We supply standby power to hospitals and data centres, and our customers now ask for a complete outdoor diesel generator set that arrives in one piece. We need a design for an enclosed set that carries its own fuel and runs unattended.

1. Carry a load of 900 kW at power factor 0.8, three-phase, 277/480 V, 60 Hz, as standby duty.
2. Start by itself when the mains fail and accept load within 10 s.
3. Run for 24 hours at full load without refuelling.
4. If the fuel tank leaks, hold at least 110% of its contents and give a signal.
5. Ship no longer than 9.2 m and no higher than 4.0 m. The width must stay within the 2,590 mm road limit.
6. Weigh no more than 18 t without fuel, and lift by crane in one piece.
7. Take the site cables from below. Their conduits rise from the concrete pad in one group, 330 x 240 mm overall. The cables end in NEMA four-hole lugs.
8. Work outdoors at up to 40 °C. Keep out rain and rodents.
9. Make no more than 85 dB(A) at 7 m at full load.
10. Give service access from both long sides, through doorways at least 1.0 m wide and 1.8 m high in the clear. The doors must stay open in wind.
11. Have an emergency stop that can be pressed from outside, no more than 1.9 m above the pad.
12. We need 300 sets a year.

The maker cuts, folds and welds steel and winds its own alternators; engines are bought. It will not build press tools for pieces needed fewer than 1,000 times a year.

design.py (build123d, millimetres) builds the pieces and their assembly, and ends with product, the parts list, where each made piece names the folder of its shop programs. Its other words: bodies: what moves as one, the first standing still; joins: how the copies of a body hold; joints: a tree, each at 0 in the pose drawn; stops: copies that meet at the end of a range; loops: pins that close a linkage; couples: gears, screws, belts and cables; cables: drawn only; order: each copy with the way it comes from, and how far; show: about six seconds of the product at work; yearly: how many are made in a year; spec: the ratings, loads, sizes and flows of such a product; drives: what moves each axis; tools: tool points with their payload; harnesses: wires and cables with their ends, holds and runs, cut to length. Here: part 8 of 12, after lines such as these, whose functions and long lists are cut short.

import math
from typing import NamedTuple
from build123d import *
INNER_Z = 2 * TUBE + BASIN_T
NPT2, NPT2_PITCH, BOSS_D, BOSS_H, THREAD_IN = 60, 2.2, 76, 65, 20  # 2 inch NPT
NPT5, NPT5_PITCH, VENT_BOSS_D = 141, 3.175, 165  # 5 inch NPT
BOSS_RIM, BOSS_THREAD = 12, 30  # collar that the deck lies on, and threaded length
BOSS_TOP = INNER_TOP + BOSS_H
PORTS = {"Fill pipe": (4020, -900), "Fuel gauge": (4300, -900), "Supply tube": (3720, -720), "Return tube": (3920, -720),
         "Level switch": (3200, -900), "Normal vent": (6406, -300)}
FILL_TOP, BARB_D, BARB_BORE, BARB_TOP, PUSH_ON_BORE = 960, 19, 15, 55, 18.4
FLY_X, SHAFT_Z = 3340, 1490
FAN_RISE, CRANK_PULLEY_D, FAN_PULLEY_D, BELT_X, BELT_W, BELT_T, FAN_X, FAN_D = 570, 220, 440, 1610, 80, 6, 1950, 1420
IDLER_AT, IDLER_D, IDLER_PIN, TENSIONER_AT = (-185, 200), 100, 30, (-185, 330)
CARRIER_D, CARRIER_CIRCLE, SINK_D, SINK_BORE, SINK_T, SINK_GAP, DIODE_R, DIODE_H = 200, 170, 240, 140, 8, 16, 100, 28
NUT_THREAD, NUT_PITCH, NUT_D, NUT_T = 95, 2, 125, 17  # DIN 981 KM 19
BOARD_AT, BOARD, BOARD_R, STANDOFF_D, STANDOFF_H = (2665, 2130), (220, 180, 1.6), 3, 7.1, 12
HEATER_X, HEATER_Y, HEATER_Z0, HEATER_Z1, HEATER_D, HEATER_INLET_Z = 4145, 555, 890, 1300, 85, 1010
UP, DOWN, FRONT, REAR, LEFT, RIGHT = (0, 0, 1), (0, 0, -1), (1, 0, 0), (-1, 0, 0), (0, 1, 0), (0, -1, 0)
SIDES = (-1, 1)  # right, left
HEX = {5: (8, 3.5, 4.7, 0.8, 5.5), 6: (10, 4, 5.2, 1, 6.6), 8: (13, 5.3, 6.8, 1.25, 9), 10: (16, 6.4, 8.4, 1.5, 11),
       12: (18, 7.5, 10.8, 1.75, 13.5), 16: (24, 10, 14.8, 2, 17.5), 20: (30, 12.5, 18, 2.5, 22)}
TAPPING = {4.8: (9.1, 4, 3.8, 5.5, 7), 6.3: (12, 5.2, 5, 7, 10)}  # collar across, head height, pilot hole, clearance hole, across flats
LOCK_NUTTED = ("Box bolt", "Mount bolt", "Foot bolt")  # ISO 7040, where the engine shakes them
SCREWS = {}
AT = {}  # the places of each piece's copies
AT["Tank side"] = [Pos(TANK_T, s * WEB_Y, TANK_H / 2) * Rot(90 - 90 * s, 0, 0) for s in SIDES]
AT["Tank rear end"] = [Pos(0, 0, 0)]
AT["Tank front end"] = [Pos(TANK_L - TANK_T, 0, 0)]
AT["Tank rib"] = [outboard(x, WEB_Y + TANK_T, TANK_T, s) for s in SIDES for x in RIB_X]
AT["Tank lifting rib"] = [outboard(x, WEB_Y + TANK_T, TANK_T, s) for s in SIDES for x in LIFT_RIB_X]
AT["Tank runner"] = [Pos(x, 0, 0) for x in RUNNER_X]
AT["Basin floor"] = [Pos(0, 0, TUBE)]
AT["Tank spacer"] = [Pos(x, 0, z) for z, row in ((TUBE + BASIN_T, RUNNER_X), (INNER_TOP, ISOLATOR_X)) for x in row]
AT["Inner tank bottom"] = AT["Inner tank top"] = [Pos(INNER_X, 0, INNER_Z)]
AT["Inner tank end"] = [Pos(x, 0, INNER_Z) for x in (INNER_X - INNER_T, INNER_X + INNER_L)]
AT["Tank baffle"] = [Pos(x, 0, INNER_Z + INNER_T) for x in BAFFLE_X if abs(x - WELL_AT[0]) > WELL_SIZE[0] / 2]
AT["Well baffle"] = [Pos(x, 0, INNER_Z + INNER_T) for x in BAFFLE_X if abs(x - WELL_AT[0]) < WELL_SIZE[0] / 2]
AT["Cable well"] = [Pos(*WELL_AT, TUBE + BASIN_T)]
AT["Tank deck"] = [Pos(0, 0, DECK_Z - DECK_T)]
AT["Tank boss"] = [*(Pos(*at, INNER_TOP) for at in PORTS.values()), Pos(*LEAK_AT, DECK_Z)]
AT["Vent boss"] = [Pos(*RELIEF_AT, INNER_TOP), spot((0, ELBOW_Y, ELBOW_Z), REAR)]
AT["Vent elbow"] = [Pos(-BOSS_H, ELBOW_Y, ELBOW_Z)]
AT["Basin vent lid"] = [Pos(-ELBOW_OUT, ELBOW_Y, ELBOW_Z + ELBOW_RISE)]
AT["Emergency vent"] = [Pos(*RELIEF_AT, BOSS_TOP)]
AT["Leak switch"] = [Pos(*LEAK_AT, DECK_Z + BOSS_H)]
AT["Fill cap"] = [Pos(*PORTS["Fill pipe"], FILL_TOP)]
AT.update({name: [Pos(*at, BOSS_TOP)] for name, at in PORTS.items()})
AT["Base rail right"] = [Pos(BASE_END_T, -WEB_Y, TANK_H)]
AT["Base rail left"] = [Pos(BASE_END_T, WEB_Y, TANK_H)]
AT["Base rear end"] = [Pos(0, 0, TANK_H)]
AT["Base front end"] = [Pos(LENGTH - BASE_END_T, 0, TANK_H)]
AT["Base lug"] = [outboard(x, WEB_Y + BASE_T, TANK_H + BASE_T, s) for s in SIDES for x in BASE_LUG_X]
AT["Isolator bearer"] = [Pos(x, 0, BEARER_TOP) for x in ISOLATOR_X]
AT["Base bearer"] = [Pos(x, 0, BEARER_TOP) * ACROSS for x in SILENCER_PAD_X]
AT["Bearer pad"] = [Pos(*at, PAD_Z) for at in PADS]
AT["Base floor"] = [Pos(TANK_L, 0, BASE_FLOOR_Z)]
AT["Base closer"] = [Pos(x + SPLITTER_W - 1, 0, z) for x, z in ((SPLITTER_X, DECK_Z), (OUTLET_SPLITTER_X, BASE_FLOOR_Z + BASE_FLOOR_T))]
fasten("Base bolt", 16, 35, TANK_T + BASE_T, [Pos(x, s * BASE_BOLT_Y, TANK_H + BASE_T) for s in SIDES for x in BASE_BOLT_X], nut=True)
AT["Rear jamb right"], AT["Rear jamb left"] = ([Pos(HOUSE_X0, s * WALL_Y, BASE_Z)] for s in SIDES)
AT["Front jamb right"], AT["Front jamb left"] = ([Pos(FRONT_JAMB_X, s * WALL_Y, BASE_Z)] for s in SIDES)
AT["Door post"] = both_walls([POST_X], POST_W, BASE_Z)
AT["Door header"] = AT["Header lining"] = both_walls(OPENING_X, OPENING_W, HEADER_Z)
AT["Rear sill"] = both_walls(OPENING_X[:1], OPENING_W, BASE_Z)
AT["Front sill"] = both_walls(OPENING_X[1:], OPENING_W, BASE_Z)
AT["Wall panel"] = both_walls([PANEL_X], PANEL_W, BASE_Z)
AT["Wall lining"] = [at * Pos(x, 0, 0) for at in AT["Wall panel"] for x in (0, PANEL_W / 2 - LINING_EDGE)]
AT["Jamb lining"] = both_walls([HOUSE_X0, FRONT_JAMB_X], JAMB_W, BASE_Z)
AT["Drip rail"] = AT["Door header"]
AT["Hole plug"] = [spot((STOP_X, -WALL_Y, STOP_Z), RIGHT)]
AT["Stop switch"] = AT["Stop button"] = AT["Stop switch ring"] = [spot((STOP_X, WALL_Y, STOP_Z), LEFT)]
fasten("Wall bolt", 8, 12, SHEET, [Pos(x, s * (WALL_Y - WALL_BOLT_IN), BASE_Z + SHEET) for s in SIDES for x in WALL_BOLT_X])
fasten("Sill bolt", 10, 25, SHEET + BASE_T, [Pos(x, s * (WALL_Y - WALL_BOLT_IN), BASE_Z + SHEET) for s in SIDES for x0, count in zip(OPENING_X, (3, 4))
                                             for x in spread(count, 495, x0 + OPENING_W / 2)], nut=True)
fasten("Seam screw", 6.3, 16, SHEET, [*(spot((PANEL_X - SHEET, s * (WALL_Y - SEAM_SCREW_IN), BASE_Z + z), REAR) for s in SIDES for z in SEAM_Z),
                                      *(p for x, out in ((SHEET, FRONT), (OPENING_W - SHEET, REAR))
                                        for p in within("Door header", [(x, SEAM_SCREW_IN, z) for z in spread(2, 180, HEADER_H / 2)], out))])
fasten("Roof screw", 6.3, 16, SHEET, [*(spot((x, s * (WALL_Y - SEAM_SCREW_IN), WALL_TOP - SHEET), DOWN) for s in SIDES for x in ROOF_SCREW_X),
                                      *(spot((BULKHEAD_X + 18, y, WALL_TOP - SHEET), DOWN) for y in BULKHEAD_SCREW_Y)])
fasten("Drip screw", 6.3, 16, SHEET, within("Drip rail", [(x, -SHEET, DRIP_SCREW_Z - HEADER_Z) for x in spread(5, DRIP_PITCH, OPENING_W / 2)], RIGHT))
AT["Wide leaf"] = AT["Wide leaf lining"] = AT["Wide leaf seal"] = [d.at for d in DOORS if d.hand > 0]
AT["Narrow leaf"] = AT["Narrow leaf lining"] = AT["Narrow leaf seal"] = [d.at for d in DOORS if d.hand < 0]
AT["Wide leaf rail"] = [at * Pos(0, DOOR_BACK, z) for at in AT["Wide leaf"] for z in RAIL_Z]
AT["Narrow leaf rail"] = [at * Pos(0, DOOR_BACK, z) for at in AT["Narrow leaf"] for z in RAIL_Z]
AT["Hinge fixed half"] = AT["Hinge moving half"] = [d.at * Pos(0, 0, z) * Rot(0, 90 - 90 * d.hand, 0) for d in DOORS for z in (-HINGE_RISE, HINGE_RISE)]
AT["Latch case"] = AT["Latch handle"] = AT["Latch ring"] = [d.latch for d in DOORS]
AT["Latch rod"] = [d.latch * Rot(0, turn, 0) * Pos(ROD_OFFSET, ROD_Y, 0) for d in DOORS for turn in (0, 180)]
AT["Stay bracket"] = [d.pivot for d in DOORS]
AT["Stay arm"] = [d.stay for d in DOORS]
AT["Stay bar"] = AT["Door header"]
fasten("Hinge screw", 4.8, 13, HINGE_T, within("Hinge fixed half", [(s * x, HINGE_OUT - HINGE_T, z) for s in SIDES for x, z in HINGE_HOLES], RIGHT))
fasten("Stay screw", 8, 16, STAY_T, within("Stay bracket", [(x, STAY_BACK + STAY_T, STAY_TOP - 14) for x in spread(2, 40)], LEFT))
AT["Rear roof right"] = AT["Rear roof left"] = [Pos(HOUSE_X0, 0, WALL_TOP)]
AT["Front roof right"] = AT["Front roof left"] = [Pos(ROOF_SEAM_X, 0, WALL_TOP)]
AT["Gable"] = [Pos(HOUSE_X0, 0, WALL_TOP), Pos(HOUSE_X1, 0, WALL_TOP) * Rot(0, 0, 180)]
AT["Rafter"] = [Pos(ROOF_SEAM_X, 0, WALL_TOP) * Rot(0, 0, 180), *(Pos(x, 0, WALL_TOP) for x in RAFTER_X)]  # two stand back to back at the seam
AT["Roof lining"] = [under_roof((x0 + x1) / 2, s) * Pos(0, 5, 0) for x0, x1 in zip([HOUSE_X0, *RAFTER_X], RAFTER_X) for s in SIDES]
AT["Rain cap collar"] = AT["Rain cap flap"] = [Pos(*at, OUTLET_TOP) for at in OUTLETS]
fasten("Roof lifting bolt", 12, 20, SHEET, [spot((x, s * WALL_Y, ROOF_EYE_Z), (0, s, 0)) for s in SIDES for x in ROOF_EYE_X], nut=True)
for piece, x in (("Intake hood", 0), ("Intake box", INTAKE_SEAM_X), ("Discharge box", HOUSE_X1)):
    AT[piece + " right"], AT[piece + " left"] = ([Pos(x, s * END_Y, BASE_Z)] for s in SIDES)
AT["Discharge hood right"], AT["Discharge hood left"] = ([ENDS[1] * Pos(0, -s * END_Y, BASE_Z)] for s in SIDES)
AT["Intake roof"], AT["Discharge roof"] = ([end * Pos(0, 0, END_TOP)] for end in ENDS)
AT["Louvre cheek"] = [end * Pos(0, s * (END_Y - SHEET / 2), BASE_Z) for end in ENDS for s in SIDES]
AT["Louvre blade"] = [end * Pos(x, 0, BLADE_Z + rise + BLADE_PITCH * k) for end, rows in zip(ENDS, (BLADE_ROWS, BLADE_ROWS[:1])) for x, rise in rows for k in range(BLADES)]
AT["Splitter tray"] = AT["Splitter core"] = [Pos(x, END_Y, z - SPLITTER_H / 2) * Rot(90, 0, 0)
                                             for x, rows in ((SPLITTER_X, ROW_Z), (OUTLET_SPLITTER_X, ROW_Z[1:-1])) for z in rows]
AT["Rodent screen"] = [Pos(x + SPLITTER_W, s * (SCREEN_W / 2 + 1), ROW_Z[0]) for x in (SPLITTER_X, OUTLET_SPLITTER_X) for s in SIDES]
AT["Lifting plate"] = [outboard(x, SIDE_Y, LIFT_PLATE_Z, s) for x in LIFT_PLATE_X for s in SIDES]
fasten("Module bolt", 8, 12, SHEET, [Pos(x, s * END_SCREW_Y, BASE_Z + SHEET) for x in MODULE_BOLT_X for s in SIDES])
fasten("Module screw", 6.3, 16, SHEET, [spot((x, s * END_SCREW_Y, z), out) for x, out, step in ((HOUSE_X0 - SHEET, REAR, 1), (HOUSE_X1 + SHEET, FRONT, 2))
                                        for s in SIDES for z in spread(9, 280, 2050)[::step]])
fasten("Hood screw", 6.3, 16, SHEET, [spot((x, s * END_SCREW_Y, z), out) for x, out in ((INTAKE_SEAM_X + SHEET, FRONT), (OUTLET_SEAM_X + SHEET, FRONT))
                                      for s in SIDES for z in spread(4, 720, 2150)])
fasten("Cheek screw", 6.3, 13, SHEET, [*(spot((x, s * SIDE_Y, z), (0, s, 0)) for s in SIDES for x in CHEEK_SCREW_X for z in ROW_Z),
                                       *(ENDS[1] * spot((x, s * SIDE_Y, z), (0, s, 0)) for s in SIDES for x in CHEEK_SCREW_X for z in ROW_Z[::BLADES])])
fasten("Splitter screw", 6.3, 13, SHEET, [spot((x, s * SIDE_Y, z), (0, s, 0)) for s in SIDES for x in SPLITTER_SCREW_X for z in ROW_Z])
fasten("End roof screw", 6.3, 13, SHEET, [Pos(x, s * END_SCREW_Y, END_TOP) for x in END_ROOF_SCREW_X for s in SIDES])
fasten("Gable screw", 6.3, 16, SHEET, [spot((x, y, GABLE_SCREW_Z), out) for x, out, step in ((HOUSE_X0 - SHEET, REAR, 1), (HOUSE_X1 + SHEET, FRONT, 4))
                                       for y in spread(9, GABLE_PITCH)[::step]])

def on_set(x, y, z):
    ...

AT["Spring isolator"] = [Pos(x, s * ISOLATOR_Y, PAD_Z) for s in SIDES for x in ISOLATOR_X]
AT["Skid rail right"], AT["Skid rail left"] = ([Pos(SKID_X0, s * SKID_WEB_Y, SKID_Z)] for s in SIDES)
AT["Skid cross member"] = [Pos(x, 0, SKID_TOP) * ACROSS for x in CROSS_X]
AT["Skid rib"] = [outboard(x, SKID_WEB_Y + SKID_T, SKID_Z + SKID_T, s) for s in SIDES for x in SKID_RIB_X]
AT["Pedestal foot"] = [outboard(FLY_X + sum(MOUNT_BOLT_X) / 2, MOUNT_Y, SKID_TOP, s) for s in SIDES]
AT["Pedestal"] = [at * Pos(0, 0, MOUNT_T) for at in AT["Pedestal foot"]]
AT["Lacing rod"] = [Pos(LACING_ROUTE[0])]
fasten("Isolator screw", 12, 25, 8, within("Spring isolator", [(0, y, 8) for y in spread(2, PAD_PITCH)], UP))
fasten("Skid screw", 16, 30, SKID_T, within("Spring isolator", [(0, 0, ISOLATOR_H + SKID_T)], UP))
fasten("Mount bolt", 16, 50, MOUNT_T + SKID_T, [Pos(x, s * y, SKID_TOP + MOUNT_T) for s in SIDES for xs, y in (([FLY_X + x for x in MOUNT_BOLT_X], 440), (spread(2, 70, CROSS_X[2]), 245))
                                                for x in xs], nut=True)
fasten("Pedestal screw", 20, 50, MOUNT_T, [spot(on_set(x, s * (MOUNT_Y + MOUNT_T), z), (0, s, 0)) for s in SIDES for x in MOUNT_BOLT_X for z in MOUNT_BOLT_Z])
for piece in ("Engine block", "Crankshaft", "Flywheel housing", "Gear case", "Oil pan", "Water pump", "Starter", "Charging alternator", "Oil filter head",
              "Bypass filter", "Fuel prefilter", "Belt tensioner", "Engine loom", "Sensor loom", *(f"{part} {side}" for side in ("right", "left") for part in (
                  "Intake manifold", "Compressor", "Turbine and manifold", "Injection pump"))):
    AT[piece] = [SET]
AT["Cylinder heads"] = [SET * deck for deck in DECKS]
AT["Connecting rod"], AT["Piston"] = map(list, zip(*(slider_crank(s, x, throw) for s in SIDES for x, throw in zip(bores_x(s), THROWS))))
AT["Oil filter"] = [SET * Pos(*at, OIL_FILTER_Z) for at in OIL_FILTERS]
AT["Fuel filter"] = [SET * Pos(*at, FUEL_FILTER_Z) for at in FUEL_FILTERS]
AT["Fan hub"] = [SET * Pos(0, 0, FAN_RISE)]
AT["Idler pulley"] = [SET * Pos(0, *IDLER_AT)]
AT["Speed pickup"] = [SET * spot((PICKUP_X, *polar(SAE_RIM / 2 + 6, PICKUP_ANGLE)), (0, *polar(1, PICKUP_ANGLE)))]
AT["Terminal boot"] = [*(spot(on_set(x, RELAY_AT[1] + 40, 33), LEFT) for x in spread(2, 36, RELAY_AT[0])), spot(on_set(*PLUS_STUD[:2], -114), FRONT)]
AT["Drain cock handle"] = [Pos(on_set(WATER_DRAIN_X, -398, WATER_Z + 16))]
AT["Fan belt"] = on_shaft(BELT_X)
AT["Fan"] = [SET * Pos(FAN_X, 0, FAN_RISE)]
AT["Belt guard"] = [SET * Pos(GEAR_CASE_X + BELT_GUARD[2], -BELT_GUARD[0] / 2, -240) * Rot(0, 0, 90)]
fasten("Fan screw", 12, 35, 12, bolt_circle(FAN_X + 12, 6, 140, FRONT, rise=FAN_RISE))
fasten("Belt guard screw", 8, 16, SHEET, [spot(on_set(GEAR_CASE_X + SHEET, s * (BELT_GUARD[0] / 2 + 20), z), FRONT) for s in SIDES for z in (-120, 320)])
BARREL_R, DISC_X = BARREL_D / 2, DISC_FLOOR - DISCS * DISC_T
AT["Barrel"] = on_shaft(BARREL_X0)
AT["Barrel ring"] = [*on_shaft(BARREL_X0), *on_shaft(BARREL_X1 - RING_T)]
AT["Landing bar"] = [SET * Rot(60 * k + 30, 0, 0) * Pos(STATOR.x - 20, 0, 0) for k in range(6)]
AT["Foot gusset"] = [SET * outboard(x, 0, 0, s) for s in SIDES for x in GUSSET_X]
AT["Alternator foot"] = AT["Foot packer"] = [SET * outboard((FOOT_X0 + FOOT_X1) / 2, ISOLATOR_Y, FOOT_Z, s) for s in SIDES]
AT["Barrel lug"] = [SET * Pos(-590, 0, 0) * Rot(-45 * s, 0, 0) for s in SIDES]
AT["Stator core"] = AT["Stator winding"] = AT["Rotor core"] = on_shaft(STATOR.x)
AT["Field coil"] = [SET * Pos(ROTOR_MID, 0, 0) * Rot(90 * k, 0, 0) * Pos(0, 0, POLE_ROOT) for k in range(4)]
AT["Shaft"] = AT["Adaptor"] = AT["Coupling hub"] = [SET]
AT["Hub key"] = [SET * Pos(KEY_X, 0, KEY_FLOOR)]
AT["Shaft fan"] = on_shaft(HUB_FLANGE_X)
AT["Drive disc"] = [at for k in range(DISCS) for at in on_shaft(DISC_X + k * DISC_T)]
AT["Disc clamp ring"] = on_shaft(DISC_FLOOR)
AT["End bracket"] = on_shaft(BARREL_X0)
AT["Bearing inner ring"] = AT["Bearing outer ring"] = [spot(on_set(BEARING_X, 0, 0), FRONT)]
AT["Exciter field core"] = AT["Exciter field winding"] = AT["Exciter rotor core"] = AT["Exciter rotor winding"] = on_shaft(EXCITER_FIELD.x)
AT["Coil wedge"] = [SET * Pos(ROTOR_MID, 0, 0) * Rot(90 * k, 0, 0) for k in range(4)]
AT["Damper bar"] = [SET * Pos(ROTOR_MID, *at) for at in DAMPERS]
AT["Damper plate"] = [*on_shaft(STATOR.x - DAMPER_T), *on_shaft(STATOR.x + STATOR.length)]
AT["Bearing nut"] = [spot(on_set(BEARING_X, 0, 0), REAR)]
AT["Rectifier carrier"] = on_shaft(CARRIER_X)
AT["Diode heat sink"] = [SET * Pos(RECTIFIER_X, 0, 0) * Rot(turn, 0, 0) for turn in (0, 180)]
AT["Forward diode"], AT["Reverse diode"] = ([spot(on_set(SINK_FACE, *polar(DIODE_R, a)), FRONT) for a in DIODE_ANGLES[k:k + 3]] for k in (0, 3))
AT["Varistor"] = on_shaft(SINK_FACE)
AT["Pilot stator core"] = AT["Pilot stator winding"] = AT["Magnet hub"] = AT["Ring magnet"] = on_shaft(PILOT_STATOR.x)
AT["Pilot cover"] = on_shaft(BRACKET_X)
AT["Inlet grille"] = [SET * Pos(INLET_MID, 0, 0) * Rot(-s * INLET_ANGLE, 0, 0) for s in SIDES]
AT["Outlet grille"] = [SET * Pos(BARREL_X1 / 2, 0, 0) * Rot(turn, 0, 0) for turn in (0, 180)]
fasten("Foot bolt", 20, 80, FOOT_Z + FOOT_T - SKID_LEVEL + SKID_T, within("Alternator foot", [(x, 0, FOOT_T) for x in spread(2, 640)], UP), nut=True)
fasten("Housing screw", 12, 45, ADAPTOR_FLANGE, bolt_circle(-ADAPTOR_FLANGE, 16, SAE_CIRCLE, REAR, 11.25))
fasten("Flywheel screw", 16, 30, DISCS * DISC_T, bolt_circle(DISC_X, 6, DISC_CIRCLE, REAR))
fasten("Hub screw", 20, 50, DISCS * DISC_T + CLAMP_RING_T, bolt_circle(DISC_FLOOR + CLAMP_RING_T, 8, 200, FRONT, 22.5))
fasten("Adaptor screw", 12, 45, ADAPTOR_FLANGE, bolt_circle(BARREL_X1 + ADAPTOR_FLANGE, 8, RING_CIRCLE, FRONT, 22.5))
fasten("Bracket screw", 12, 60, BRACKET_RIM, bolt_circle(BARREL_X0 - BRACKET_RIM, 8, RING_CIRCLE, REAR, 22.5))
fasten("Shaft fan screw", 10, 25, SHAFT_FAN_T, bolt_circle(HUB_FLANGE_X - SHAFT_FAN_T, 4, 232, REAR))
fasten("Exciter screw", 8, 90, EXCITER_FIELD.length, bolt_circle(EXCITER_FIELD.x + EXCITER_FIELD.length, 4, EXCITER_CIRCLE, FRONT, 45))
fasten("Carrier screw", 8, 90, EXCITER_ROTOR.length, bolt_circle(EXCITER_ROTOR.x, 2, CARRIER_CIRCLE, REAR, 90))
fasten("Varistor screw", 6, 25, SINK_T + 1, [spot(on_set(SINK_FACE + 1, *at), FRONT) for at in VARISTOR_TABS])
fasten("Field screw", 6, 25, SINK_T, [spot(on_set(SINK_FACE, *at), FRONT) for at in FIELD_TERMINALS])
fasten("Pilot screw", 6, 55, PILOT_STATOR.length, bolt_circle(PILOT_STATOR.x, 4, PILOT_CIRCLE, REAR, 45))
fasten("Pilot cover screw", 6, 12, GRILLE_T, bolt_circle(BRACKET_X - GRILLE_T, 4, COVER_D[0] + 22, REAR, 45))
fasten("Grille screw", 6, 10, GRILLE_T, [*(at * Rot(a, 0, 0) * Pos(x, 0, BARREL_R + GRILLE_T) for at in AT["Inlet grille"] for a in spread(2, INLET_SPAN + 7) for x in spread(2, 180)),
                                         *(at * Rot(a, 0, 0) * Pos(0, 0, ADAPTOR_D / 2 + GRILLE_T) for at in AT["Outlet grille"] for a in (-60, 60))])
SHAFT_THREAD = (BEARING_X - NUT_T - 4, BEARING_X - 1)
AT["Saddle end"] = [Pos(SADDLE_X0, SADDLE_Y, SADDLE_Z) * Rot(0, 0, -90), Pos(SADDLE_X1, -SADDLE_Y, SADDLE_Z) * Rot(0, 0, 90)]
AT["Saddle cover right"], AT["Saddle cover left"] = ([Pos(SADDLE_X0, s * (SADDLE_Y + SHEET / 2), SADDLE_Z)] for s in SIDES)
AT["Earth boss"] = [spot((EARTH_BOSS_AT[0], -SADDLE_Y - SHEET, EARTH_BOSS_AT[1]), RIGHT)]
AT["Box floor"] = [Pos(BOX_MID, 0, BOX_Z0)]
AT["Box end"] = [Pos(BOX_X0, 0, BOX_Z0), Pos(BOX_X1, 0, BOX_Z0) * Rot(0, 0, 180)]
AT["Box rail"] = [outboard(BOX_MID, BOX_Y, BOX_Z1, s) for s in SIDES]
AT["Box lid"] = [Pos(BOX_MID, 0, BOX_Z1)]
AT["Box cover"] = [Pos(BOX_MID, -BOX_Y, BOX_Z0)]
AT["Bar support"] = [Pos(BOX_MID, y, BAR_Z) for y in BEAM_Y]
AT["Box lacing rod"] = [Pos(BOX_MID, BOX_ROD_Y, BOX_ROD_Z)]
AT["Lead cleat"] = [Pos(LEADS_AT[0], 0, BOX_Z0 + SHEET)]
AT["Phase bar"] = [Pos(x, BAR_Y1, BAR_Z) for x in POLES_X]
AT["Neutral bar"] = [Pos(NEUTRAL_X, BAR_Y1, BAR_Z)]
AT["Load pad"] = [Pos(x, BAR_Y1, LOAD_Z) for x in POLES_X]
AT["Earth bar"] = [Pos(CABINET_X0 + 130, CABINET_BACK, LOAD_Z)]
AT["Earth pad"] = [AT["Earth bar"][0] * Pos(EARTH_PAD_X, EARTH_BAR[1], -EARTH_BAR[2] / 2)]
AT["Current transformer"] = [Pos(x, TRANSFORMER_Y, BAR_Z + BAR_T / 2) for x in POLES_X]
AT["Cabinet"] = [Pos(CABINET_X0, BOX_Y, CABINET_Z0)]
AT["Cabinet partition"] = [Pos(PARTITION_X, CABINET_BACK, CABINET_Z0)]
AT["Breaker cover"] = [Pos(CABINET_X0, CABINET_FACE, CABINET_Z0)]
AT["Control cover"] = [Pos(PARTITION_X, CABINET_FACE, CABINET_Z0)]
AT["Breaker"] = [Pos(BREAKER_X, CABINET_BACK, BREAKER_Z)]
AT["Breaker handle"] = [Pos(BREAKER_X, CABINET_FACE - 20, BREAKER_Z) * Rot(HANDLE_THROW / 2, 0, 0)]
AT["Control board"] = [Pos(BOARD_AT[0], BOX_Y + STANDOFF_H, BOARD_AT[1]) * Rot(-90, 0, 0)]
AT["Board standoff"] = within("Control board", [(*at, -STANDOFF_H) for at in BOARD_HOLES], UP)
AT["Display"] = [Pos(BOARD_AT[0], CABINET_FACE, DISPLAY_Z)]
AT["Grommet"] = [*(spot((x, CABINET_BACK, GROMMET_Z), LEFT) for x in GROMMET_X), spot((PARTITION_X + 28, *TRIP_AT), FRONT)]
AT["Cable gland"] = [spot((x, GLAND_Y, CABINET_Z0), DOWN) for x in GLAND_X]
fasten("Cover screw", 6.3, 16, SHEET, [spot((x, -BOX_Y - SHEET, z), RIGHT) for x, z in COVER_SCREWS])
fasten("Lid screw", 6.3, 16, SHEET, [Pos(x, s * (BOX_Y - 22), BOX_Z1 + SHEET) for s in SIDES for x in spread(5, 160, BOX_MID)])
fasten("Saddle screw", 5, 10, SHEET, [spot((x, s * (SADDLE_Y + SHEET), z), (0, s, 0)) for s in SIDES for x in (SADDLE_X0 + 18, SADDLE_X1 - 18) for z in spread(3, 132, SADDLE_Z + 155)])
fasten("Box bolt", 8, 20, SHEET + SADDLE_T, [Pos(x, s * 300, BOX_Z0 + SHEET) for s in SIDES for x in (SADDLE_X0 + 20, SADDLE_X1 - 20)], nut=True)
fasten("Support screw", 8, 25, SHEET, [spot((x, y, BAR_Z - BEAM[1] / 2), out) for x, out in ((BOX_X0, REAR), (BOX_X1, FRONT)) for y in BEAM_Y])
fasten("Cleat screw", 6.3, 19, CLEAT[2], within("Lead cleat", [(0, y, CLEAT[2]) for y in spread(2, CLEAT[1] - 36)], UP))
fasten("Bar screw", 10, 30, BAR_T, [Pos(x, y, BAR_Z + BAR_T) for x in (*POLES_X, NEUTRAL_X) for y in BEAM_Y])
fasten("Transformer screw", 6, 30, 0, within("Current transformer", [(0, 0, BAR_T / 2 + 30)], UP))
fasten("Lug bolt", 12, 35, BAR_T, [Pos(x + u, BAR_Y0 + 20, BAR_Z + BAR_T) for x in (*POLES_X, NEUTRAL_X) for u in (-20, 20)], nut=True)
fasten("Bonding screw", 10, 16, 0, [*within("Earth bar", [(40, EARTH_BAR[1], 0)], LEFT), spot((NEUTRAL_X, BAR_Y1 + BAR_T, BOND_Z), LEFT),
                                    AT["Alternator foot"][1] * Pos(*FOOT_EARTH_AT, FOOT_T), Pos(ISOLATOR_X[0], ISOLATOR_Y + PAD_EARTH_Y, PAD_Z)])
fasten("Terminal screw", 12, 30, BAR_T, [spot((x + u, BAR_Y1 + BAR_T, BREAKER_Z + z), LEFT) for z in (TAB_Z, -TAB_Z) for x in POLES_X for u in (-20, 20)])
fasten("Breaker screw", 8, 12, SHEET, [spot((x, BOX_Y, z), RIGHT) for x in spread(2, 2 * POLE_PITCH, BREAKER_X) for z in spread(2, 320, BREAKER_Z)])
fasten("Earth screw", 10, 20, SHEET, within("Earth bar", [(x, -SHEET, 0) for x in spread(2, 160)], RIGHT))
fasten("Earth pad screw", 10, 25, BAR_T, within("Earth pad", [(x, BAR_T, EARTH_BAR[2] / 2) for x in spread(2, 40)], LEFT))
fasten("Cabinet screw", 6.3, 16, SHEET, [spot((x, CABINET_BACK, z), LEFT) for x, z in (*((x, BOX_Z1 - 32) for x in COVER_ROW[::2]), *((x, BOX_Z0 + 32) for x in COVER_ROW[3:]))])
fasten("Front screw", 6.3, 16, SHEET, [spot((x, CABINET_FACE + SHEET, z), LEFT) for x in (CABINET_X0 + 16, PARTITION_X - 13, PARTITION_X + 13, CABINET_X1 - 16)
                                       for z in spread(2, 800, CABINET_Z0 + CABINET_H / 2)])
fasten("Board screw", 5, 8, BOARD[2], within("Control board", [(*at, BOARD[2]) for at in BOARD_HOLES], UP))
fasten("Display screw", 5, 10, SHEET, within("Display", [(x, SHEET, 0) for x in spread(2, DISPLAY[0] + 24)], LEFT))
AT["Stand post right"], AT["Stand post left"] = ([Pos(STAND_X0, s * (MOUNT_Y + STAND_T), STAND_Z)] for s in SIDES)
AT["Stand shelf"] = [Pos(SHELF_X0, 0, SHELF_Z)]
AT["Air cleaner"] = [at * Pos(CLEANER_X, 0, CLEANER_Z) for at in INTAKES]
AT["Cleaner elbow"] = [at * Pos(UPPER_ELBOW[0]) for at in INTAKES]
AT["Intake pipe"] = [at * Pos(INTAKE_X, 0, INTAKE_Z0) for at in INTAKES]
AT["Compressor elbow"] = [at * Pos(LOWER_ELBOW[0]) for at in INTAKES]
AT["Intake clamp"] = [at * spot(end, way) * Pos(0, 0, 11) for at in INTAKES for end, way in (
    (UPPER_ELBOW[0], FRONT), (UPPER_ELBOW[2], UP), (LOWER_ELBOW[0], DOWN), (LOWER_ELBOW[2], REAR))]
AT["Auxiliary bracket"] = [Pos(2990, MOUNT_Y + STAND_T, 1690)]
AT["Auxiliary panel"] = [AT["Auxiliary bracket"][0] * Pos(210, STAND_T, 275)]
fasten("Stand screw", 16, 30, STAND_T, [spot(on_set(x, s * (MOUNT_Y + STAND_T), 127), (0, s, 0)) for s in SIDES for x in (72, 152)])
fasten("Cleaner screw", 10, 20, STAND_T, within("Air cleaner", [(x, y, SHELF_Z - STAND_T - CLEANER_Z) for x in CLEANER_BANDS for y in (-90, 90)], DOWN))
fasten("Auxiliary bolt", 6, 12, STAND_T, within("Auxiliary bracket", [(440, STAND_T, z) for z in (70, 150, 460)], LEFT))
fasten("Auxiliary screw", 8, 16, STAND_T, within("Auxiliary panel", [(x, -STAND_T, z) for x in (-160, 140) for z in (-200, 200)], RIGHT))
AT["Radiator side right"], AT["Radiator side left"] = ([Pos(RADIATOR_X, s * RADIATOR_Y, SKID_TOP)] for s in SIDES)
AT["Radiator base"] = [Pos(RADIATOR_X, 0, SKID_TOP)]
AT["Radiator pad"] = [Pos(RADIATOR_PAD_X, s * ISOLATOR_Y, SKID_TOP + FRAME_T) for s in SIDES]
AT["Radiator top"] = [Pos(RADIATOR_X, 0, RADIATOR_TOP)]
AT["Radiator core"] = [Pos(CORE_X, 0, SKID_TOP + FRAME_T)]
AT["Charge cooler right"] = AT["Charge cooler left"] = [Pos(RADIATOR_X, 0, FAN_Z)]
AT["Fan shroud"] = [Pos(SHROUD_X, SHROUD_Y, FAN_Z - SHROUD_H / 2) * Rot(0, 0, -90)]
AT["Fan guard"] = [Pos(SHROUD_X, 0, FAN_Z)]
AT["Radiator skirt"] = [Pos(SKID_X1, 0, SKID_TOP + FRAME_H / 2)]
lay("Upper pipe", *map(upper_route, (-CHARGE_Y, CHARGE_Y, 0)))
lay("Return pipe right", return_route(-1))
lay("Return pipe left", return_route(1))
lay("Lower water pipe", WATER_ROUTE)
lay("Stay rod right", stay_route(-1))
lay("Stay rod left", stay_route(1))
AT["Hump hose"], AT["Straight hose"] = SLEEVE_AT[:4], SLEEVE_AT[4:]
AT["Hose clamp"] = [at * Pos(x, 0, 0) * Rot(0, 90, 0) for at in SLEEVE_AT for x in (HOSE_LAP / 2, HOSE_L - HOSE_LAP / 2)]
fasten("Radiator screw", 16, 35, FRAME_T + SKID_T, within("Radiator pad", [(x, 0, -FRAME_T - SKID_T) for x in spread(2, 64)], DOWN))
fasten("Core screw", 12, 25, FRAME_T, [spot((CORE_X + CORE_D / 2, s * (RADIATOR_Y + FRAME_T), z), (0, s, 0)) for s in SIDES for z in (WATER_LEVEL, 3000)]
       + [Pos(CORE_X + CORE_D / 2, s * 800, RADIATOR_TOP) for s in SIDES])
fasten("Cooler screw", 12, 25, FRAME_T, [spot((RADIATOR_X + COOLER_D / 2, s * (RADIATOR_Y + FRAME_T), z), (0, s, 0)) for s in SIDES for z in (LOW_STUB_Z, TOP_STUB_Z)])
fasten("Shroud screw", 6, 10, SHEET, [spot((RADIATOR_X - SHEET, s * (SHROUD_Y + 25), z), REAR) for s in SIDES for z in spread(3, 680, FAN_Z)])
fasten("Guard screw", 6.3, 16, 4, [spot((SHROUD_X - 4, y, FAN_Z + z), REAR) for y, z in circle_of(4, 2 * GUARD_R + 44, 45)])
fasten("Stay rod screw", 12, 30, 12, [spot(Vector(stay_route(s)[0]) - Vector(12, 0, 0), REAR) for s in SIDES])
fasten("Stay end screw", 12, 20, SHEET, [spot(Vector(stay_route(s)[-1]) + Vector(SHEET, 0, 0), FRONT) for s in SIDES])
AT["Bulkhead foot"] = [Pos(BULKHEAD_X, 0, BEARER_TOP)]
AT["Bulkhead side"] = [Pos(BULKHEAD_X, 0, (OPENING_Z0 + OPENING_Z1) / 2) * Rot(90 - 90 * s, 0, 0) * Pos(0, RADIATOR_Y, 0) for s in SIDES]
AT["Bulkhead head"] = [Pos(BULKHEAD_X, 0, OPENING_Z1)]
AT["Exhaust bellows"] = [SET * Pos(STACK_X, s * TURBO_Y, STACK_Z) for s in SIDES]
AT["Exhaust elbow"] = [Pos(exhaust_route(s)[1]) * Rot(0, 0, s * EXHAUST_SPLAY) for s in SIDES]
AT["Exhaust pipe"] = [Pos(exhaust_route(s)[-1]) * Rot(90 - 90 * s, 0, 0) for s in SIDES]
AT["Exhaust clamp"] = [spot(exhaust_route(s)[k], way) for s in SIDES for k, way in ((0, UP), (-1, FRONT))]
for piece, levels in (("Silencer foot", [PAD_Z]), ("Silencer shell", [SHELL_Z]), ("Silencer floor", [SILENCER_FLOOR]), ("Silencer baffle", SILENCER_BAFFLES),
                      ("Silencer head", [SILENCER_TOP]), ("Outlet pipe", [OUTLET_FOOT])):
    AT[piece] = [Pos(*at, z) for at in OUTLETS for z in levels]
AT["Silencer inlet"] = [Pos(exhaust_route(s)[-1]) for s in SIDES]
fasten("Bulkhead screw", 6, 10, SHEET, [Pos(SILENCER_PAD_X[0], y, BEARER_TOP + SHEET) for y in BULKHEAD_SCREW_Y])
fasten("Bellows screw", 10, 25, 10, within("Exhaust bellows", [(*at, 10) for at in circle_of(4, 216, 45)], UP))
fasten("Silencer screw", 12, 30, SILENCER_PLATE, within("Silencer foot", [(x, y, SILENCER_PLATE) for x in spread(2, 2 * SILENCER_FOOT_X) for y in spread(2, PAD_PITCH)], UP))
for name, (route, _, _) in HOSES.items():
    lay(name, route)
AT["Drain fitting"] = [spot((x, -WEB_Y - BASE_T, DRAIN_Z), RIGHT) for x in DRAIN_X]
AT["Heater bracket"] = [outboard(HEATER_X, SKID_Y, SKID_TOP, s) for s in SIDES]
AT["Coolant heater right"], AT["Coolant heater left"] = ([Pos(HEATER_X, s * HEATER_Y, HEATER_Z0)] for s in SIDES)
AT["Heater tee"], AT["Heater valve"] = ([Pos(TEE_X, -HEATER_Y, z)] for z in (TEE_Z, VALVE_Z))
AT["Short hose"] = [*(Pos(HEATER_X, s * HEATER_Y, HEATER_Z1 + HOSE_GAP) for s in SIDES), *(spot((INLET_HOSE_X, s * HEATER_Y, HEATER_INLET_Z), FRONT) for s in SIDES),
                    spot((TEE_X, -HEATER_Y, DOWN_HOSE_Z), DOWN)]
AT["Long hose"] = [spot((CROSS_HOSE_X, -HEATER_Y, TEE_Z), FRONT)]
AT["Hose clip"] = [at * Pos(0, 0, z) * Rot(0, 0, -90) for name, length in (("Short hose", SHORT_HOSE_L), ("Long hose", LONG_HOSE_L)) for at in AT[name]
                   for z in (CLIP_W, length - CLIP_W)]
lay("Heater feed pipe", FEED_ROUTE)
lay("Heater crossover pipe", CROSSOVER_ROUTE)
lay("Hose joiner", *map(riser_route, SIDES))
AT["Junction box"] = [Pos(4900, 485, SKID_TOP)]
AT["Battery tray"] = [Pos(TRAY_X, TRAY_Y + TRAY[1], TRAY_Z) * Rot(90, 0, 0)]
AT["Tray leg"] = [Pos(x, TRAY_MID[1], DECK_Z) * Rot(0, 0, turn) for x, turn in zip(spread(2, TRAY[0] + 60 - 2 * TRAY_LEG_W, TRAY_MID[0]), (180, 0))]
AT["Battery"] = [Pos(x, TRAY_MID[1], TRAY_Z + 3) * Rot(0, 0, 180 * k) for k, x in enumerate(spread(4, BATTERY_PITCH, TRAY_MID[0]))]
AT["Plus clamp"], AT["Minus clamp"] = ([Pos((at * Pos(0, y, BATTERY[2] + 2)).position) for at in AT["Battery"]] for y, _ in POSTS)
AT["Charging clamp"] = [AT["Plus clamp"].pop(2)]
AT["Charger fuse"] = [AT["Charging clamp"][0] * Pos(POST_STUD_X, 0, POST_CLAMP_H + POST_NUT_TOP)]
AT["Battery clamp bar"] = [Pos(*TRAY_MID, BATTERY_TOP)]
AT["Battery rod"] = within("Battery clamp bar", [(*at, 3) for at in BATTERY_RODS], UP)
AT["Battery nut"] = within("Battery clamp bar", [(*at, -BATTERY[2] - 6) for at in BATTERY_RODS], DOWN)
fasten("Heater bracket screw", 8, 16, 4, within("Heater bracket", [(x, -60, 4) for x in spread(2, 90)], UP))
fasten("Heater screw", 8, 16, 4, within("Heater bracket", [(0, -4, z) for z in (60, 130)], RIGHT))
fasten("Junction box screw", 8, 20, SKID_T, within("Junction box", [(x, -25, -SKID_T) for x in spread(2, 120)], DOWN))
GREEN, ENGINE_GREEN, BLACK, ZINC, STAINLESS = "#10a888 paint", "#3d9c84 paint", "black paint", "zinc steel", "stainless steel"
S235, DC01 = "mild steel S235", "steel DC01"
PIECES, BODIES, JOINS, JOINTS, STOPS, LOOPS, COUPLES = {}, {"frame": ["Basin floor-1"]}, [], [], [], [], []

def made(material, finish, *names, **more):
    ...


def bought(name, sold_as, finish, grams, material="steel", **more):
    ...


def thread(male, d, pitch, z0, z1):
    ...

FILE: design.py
def every(*names):
    return [f"{n}-{k + 1}" for n in names for k in range(len(AT[n]))]


def place_of(copy):
    name, _, number = copy.rpartition("-")
    return AT[name][int(number) - 1]


def those(name, test):
    """The copies of a piece whose origin passes a test."""
    return [c for c in every(name) if test(place_of(c).position)]


def on_side(side, *names):
    return [c for n in names for c in those(n, lambda p: p.Y * side > 0)]


def share(name, k, parts):
    """The k-th of so many equal runs of a piece's copies."""
    count = len(AT[name]) // parts
    return every(name)[k * count:(k + 1) * count]


def join(how, copies, *others):
    JOINS.extend([c, other, how] for c in copies for other in others)


def join_each(how, copies, others):
    JOINS.extend([c, other, how] for c, other in zip(copies, others, strict=True))


def handed(*names):
    return [f"{n} {word}" for n in names for word in ("right", "left")]


def joint(name, kind, on, copies, at, axis, **more):
    BODIES[name] = copies
    JOINTS.append({"name": name, "type": kind, "on": on, "moves": name, "at": [round(v, 3) for v in at], "axis": list(axis), **more})


def xyz(point):
    return [round(v, 3) for v in point]


def put(copies, way=UP, travel=700, **more):
    return {"put": [copies] if isinstance(copies, str) else list(copies), "from": [round(v, 6) for v in way], "travel": travel, **more}


def first(*copies):
    return {"put": list(copies)}


def group(name, *steps):
    return {"group": name, "steps": list(steps)}


def by_path(copies, *moves):
    return {"put": list(copies), "path": [xyz(move) for move in moves]}


def in_place(copies, how):
    return {"put": list(copies), "in_place": how}


def drive(copies, *approach, nuts=()):
    """Steps that put screws in along their axes, and then their nuts. approach, nuts: their further ways out."""
    name, steps = copies[0].rpartition("-")[0], []
    s = SCREWS[name]
    for kind, travel, onward in ((name, s.length + 2, approach), (name + " nut", s.length + 2 - s.grip, nuts))[:1 + s.nut]:
        ways = {}
        for c in (c.replace(name, kind) for c in copies):
            ways.setdefault(tuple(round(v, 6) + 0 for v in place_of(c).z_axis.direction), []).append(c)
        steps += [by_path(some, Vector(way) * travel, *onward) if onward else put(some, way, travel) for way, some in ways.items()]
    return steps


def drive_sides(*names):
    return [step for n in names for s in SIDES for step in drive(on_side(s, n))]


def tapped(piece, *sets, side=0):
    """The threads that a bought piece has for these screws."""
    threads = []
    for s in (SCREWS[name] for name in sets):
        mine = [p for p in s.places if p.position.Y * side >= 0]
        for p in (AT[piece][0].inverse() * p for p in mine[:len(mine) // len(AT[piece])]):
            mouth, floor = ([round(v, 3) for v in (p * Pos(0, 0, -depth)).position] for depth in (s.grip, s.length + s.d / 2))
            threads.append({"male": False, "d": s.d, "pitch": HEX[s.d][3], "from": mouth, "to": floor})
    return threads


def drive_each(*names):
    return [step for c in every(*names) for step in drive([c])]


def drive_round(name):
    """Screws on a circle about the shaft, each brought in from outside and then along its axis."""
    return [by_path([c], at.z_axis.direction * (SCREWS[name].length + 2), Vector(0, at.position.Y, at.position.Z - SHAFT_Z).normalized() * 60)
            for c, at in zip(every(name), AT[name])]


def drive_all(*names):
    return [step for n in names for step in drive(every(n))]


# Screws in the tapped holes of the sprung set are locked with anaerobic threadlocker, and those on the rotor and the fan are class 10.9
for name, s in SCREWS.items():
    PIECES[name] = {"bought": f"TAPPING {s.d}x{s.length}", "finish": STAINLESS} if s.d in TAPPING else {"bought": f"ISO4017 M{s.d}x{s.length}", "finish": ZINC}
    if s.nut:
        PIECES[name + " nut"] = {"bought": f"{'ISO7040' if name in LOCK_NUTTED else 'ISO4032'} M{s.d}", "finish": ZINC}
for finish, *names in ((ENGINE_GREEN, "Pedestal screw", "Bracket screw", "Grille screw", "Pilot cover screw", "Heater bracket screw"), ("blackened steel", "Cover screw", "Lid screw")):
    for name in names:
        PIECES[name]["finish"] = finish

# ---------------------------------------------------------------- tank and base

made(S235, BLACK, "Tank side", "Tank rear end", "Tank front end", "Tank rib", "Tank lifting rib", "Tank runner", "Basin floor", "Tank deck", "Cable well",
     "Base rail right", "Base rail left", "Base rear end", "Base front end", "Base lug", "Isolator bearer", "Base bearer", "Bearer pad", "Base floor", "Base closer")
made(S235, "steel", "Tank spacer", "Inner tank bottom", "Inner tank top", "Inner tank end", "Tank baffle", "Well baffle")
made(S235, BLACK, "Tank boss", threads=thread(False, NPT2, NPT2_PITCH, BOSS_H, BOSS_H - BOSS_THREAD))
made(S235, BLACK, "Vent boss", threads=thread(False, NPT5, NPT5_PITCH, BOSS_H, BOSS_H - BOSS_THREAD))
PLUG = thread(True, NPT2, NPT2_PITCH, 0, -THREAD_IN)
bought("Vent elbow", "street elbow 5 inch NPT", BLACK, 11000, "cast iron", threads=[{"male": True, "d": NPT5, "pitch": NPT5_PITCH, "from": [0, 0, 0], "to": [THREAD_IN, 0, 0]}])
bought("Basin vent lid", "weighted vent lid for 5 inch pipe", "dark grey paint", 2700, "cast iron")
bought("Emergency vent", "weighted emergency vent 5 inch NPT", BLACK, 8000, "cast iron", threads=thread(True, NPT5, NPT5_PITCH, 0, -THREAD_IN))
bought("Normal vent", "mushroom vent on a riser, 2 inch NPT", BLACK, 15000, threads=PLUG)
bought("Fill pipe", "pipe nipple 2 inch NPT x 330", BLACK, 1800, threads=PLUG + thread(True, NPT2, NPT2_PITCH, FILL_TOP - BOSS_TOP - THREAD_IN, FILL_TOP - BOSS_TOP))
bought("Fill cap", "lockable fill cap 2 inch NPT", "aluminium", 600, "aluminium", threads=thread(False, NPT2, NPT2_PITCH, -THREAD_IN, 0))
bought("Fuel gauge", "float fuel gauge 2 inch NPT", "aluminium", 700, "aluminium", threads=PLUG)
bought("Level switch", "high and low float switch 24 V, 2 inch NPT", "brass", 900, "brass", threads=PLUG)
bought("Leak switch", "leak float switch 24 V, 2 inch NPT", "brass", 900, "brass", threads=PLUG)
bought("Supply tube", "dip tube 19 x 560 with barb, 2 inch NPT", ZINC, 1100, threads=PLUG)
bought("Return tube", "dip tube 19 x 400 with barb, 2 inch NPT", ZINC, 1000, threads=PLUG)

INNER_BOSSES = [*every("Tank boss")[:-1], "Vent boss-1"]
LOW_SPACERS, HIGH_SPACERS = those("Tank spacer", lambda p: p.Z < INNER_Z), those("Tank spacer", lambda p: p.Z > INNER_Z)
BASE_RAILS = ("Base rail right-1", "Base rail left-1")
join("weld", every("Tank baffle", "Well baffle", "Inner tank end", "Inner tank top", "Cable well"), "Inner tank bottom-1")
join("weld", every("Tank baffle", "Well baffle"), "Inner tank top-1")  # slot welds from above, drawn filled
join("weld", [*every("Inner tank end", "Cable well"), *INNER_BOSSES, *HIGH_SPACERS], "Inner tank top-1")
join("weld", [*every("Tank runner", "Tank side", "Tank rear end", "Tank front end", "Cable well"), *LOW_SPACERS], "Basin floor-1")
join("weld", every("Tank side", "Tank rear end", "Tank front end", "Cable well", "Tank boss") + ["Vent boss-1"], "Tank deck-1")
join("weld", every("Tank side"), "Tank rear end-1", "Tank front end-1")
join("weld", ["Vent boss-2"], "Tank rear end-1")
join("rests", ["Basin vent lid-1"], "Vent elbow-1")
join("weld", every("Base rear end", "Base front end", "Isolator bearer", "Base bearer", "Base floor", "Base closer"), *BASE_RAILS)
for k, s in enumerate(SIDES):
    join("weld", on_side(s, "Tank rib", "Tank lifting rib"), f"Tank side-{k + 1}")
    join("weld", on_side(s, "Base lug"), BASE_RAILS[k])
BEARERS = every("Isolator bearer", "Base bearer")  # in the order of their pads
for k, bearer in enumerate(BEARERS):
    join("weld", share("Bearer pad", k, len(BEARERS)), bearer)

TANK_ORDER = [
    group("inner tank", first("Inner tank bottom-1"), put(every("Tank baffle", "Well baffle")), put("Inner tank top-1"), put("Inner tank end-1", REAR), put("Inner tank end-2", FRONT),
          put("Cable well-1"), put(INNER_BOSSES + HIGH_SPACERS)),
    group("tank", first("Basin floor-1"), put(every("Tank runner"), DOWN), put(LOW_SPACERS), put("Tank side-1", RIGHT), put("Tank side-2", LEFT),
          *(put(on_side(s, "Tank rib", "Tank lifting rib"), (0, s, 0)) for s in SIDES), put("Tank rear end-1", REAR), put("Tank front end-1", FRONT),
          put("Vent boss-2", REAR), put("@inner tank"), put("Tank deck-1"), put(every("Tank boss")[-1])),
    first("@tank"),
    group("base", first(BASE_RAILS[0]), put(every("Isolator bearer", "Base bearer", "Base floor"), LEFT), put(BASE_RAILS[1], LEFT), put("Base rear end-1", REAR), put("Base front end-1", FRONT),
          *(put(on_side(s, "Base lug"), (0, s, 0)) for s in SIDES), put(every("Bearer pad", "Base closer"))),
    put("@base"), *drive_sides("Base bolt"),
    put(every(*PORTS, "Leak switch", "Emergency vent"), travel=900), put("Fill cap-1"), put("Vent elbow-1", REAR), put("Basin vent lid-1"),
]

# ---------------------------------------------------------------- skid and engine

ENGINE = "V12 diesel engine 30.5 L, 1112 kW at 1800 rpm, 24 V starter, SAE 0 housing, SAE 18 flywheel"
HOT_IRON, RUBBER, RED_RUBBER = "#3b3634 paint", "black rubber", "#c4452a rubber"
made(S235, ENGINE_GREEN, *handed("Skid rail"), "Skid cross member", "Skid rib", "Pedestal foot", "Pedestal", "Lacing rod")
bought("Spring isolator", "restrained spring isolator 15 kN", BLACK, 9000, threads=tapped("Spring isolator", "Skid screw"))  # drawn rigid at its loaded height
ENGINE_KG = {"Engine block": 1100, "Crankshaft": 480, "Connecting rod": 7, "Piston": 7, "Flywheel housing": 130, "Gear case": 170, "Oil pan": 70, "Cylinder heads": 260,
             "Water pump": 28, "Starter": 36, "Charging alternator": 11, "Oil filter head": 26, "Oil filter": 2.5, "Bypass filter": 12, "Fuel filter": 0.8, "Fuel prefilter": 3, "Fan hub": 60,
             "Belt tensioner": 6, "Idler pulley": 3, "Engine loom": 3, "Sensor loom": 1, "Speed pickup": 0.1, "Terminal boot": 0.01, "Drain cock handle": 0.03,
             **{name: kg for part, kg in (("Intake manifold", 55), ("Compressor", 20), ("Turbine and manifold", 42), ("Injection pump", 38)) for name in handed(part)}}
UNPAINTED = {**dict.fromkeys(handed("Turbine and manifold"), (HOT_IRON, "cast iron")), "Sensor loom": ("black plastic", "PA6"), "Terminal boot": ("red plastic", "PVC"),
             "Drain cock handle": ("yellow plastic", "PA6")}
for name, kg in ENGINE_KG.items():
    finish, material = UNPAINTED.get(name, (ENGINE_GREEN, "cast iron"))
    bought(name, ENGINE, finish, 1000 * kg, material)
for name, *sets in (("Crankshaft", "Flywheel screw"), ("Flywheel housing", "Housing screw", "Pedestal screw", "Stand screw"), ("Gear case", "Belt guard screw"), ("Fan hub", "Fan screw")):
    PIECES[name]["threads"] = tapped(name, *sets)
for s, name in zip(SIDES, handed("Turbine and manifold")):
    PIECES[name]["threads"] = tapped(name, "Bellows screw", side=s)
bought("Fan belt", "ribbed belt, 17 PL 2200", RUBBER, 1300, "rubber")
bought("Fan", "pusher fan 1420, 8 blades", "black plastic", 32000, "PA6-GF30")
made(DC01, BLACK, "Belt guard")

SKID_RAILS = every(*handed("Skid rail"))
join("weld", every("Skid cross member"), *SKID_RAILS)
join_each("weld", every("Pedestal"), every("Pedestal foot"))
join("weld", ["Lacing rod-1"], *every("Skid cross member")[1:3])
for s, rail in zip(SIDES, SKID_RAILS):
    join("weld", on_side(s, "Skid rib"), rail)
REAR_MOUNTS, FRONT_MOUNTS = (those("Mount bolt", lambda p: (p.X > HEATER_X) == front) for front in (False, True))
SKID_ORDER = [
    *(group(f"pedestal {n}", first(f"Pedestal foot-{n}"), put(f"Pedestal-{n}")) for n in (1, 2)),
    group("skid", first(SKID_RAILS[0]), put(every("Skid cross member"), LEFT), put(SKID_RAILS[1], LEFT), *(put(on_side(s, "Skid rib"), (0, s, 0)) for s in SIDES),
          put("Lacing rod-1"), put("@pedestal 1"), put("@pedestal 2"), *(step for s in SIDES for step in drive([c for c in on_side(s, "Mount bolt") if c in REAR_MOUNTS]))),
]

# ---------------------------------------------------------------- alternator

WOUND = ("Stator", "Exciter field", "Exciter rotor", "Pilot stator")
made(S235, ENGINE_GREEN, "Barrel", "Barrel ring", "Landing bar", "Foot gusset", "Alternator foot", "Foot packer", "Barrel lug")
made("electrical steel M400-50A", "steel", *(f"{part} core" for part in WOUND))
made("electrical steel M800-65A", "steel", "Rotor core")
made("copper winding", "copper", "Field coil", *(f"{part} winding" for part in WOUND))

made("steel C45", "steel", "Shaft", threads=[{"male": True, "d": NUT_THREAD, "pitch": NUT_PITCH, "from": [SHAFT_THREAD[0], 0, 0], "to": [SHAFT_THREAD[1], 0, 0]}])
made("steel C45", "steel", "Coupling hub", "Magnet hub")
made("copper ETP", "copper", "Damper bar", "Damper plate")
made("G10 laminate", "#b9b56a plastic", "Coil wedge", "Rectifier carrier")
made("aluminium 6061-T6", "aluminium", "Diode heat sink")
made("spring steel", "steel", "Drive disc")
made(S235, "steel", "Disc clamp ring")
made("ductile iron", ENGINE_GREEN, "Adaptor")
made("cast iron", ENGINE_GREEN, "End bracket")
made("aluminium A356", "aluminium", "Shaft fan")
made(DC01, ENGINE_GREEN, "Pilot cover", "Inlet grille", "Outlet grille")
bought("Hub key", "parallel key DIN 6885 A 32 x 18 x 90", "steel", 380)
for name, stud in (("Forward diode", "cathode"), ("Reverse diode", "anode")):
    bought(name, f"rectifier diode 1200 V 70 A, DO-5, {stud} on the M8 stud", "nickel", 17, "copper", threads=thread(True, 8, HEX[8][3], 0, 0.5 - SINK_T))
bought("Varistor", "disc varistor 420 V, 30 across, with tabs", "#2a55a0 plastic", 35, "PBT-GF30")
bought("Bearing nut", "self-locking slotted shaft nut KM 19, M95 x 2", "blackened steel", 660, threads=thread(False, NUT_THREAD, NUT_PITCH, 0, NUT_T))
bought("Ring magnet", "bonded neodymium ring magnet 138 x 110 x 40, 8 poles", "blackened steel", 1310, "neodymium")
for name in ("Bearing inner ring", "Bearing outer ring"):
    PIECES[name] = {"bought": "BEARING 6320"}

join("weld", every("Barrel ring", "Landing bar", "Foot gusset", "Barrel lug", "Saddle end"), "Barrel-1")
join("weld", every("Landing bar"), "Stator core-1")
for n in (1, 2):
    join("weld", [*share("Foot gusset", n - 1, 2), f"Foot packer-{n}"], f"Alternator foot-{n}")
join_each("glue", [f"{part} winding-1" for part in WOUND], [f"{part} core-1" for part in WOUND])  # slot wedges and baked varnish
join("glue", every("Field coil", "Coil wedge", "Damper plate"), "Rotor core-1")  # baked varnish
join("solder", every("Damper bar"), *every("Damper plate"))  # brazed by torch
join("glue", ["Ring magnet-1"], "Magnet hub-1")
SHRUNK_ON = every("Rotor core", "Exciter rotor core", "Bearing inner ring", "Magnet hub", "Coupling hub")
RECTIFIER = every("Rectifier carrier", "Diode heat sink", "Forward diode", "Reverse diode", "Varistor", "Carrier screw", "Varistor screw", "Field screw")
join("press", SHRUNK_ON, "Shaft-1")
join("press", ["Bearing outer ring-1"], "End bracket-1")
joint("crank", "hinge", "frame", [*every("Crankshaft", "Shaft", "Field coil", "Exciter rotor winding", "Hub key", "Shaft fan", "Shaft fan screw", "Drive disc", "Disc clamp ring",
                                         "Hub screw", "Flywheel screw", "Coil wedge", "Damper bar", "Damper plate", "Ring magnet", "Bearing nut"), *SHRUNK_ON, *RECTIFIER],
      on_set(0, 0, 0), REAR)
for n, (rod, piston) in enumerate(zip(AT["Connecting rod"], AT["Piston"]), 1):
    joint(f"piston {n}", "slide", "frame", [f"Piston-{n}"], piston.position, piston.z_axis.direction)
    joint(f"connecting rod {n}", "hinge", f"piston {n}", [f"Connecting rod-{n}"], piston.position, FRONT)
    LOOPS.append({"between": [f"connecting rod {n}", "crank"], "at": xyz(rod.position), "axis": FRONT})
joint("fan", "hinge", "frame", every("Fan hub", "Fan", "Fan screw"), on_set(BELT_X, 0, FAN_RISE), REAR)
joint("idler", "hinge", "frame", every("Idler pulley"), on_set(BELT_X, *IDLER_AT), REAR)
COUPLES += [{"follows": name, "drive": "crank", "between": [pulley, "Crankshaft-1"], "belt": "Fan belt-1"} for name, pulley in (("fan", "Fan hub-1"), ("idler", "Idler pulley-1"))]

GRILLE_STEPS = drive_each("Grille screw")
FLYWHEEL_STEPS = []  # through the adaptor's two upper windows
for stations in ((4, 3, 2), (5, 0, 1), (3, 2), (0, 1), (2,), (1,)):
    points = [AT["Flywheel screw"][k].position for k in stations]
    FLYWHEEL_STEPS.append(by_path([f"Flywheel screw-{stations[0] + 1}"], (-36, 0, 0), *(b - a for a, b in zip(points, points[1:])), (-55, 0, 0),
                                  points[-1] - Vector(on_set(DISC_X, 0, 0))))
ALTERNATOR_ORDER = [
    *(group(part.lower(), first(f"{part} core-1"), in_place([f"{part} winding-1"], "wound")) for part in WOUND),
    group("hub", first("Coupling hub-1"), put("Shaft fan-1", REAR), *drive_all("Shaft fan screw")),
    group("poles", first("Rotor core-1"), put(every("Damper bar"), FRONT), put("Damper plate-1", REAR), put("Damper plate-2", FRONT)),
    group("exciter", first("Rectifier carrier-1"), put(every("Diode heat sink"), FRONT), put(every("Forward diode", "Reverse diode", "Varistor"), FRONT),
          *drive_all("Varistor screw", "Field screw"), put("@exciter rotor", REAR), *drive_all("Carrier screw")),
    group("magnet rotor", first("Magnet hub-1"), put("Ring magnet-1", REAR)),
    group("rotor", first("Shaft-1"), put("@poles", REAR, 1300), in_place(every("Field coil"), "wound"), put(every("Coil wedge"), FRONT), put("@exciter", REAR),
          put(every("Bearing inner ring", "Bearing outer ring"), REAR), put("Bearing nut-1", REAR),
          put("Hub key-1"), put("@hub", FRONT), *(put(c, FRONT) for c in every("Drive disc", "Disc clamp ring")),
          *drive_all("Hub screw")),
    group("end bracket", first("End bracket-1"), put("@exciter field", FRONT), *drive_all("Exciter screw")),
    group("alternator", first("Barrel-1"), put(every("Landing bar"), FRONT, 1000), put("Barrel ring-1", REAR), put("Barrel ring-2", FRONT),
          *(put(share("Foot gusset", k, 2), (0, s, 0)) for k, s in enumerate(SIDES)), put(every("Alternator foot"), DOWN), put(every("Foot packer"), DOWN),
          put(every("Barrel lug", "Saddle end")), put("@stator", FRONT, 1100), put("@rotor", FRONT, 1500), put("@end bracket", REAR), *drive_all("Bracket screw"),
          put("Adaptor-1", FRONT), *drive_round("Adaptor screw"), put("@magnet rotor", REAR), put("@pilot stator", REAR), *drive_all("Pilot screw"),
          put("Pilot cover-1", REAR), *drive_all("Pilot cover screw"), *(put(c, place_of(c).z_axis.direction) for c in every("Inlet grille")),
          put("Outlet grille-2", DOWN), *GRILLE_STEPS[:8], *GRILLE_STEPS[10:], *drive(["Bonding screw-3"])),
]

# ---------------------------------------------------------------- terminal box, breaker and controls

BREAKER_UNIT = "moulded-case circuit breaker, 3 poles, 600 V 1600 A 65 kA"
made(DC01, ENGINE_GREEN, "Saddle end", *handed("Saddle cover"), "Box floor", "Box end", "Box rail", "Box lid", "Box cover", "Cabinet", "Cabinet partition", "Breaker cover", "Control cover")
made("GPO-3 laminate", "#a5322a plastic", "Bar support", "Lead cleat")
made(S235, ENGINE_GREEN, "Box lacing rod")
made("copper ETP", "copper", "Phase bar", "Neutral bar", "Load pad", "Earth bar", "Earth pad")
made("FR4", "#1f6b3a plastic", "Control board")
PIECES["Board standoff"] = {"bought": f"STANDOFF M5x{STANDOFF_H}"}
bought("Current transformer", "current transformer 2000/5 A, 600 V, window 82 x 12", "black plastic", 700, "PA6", threads=thread(False, 6, 1, 34, 7))
bought("Breaker", BREAKER_UNIT, "dark grey plastic", 52000, "BMC", threads=tapped("Breaker", "Breaker screw", "Terminal screw"))
bought("Breaker handle", BREAKER_UNIT, "black plastic", 100, "PA6-GF30")
bought("Display", "operator display with keys, 24 V 5 W", "dark grey plastic", 900, "PC", threads=tapped("Display", "Display screw"))
bought("Earth boss", "knurled press-in earthing boss M16", "brass", 90, "brass")
bought("Grommet", "push-in rubber grommet 9.5 x 20", RUBBER, 3, "rubber EPDM")
bought("Cable gland", "snap-in cable gland 20, for 7 to 13", "black plastic", 12, "PA6")

join("weld", every("Box floor", "Box rail", "Box lacing rod"), *every("Box end"))
join("weld", ["Cabinet partition-1"], "Cabinet-1")
join("press", [*every("Board standoff"), *every("Grommet")[:-1]], "Cabinet-1")  # the standoffs are clinched and the grommets' grooves hold the sheet
join("press", every("Grommet")[-1:], "Cabinet partition-1")
join("press", ["Earth boss-1"], "Saddle cover right-1")
join("snap", every("Cable gland"), "Cabinet-1")
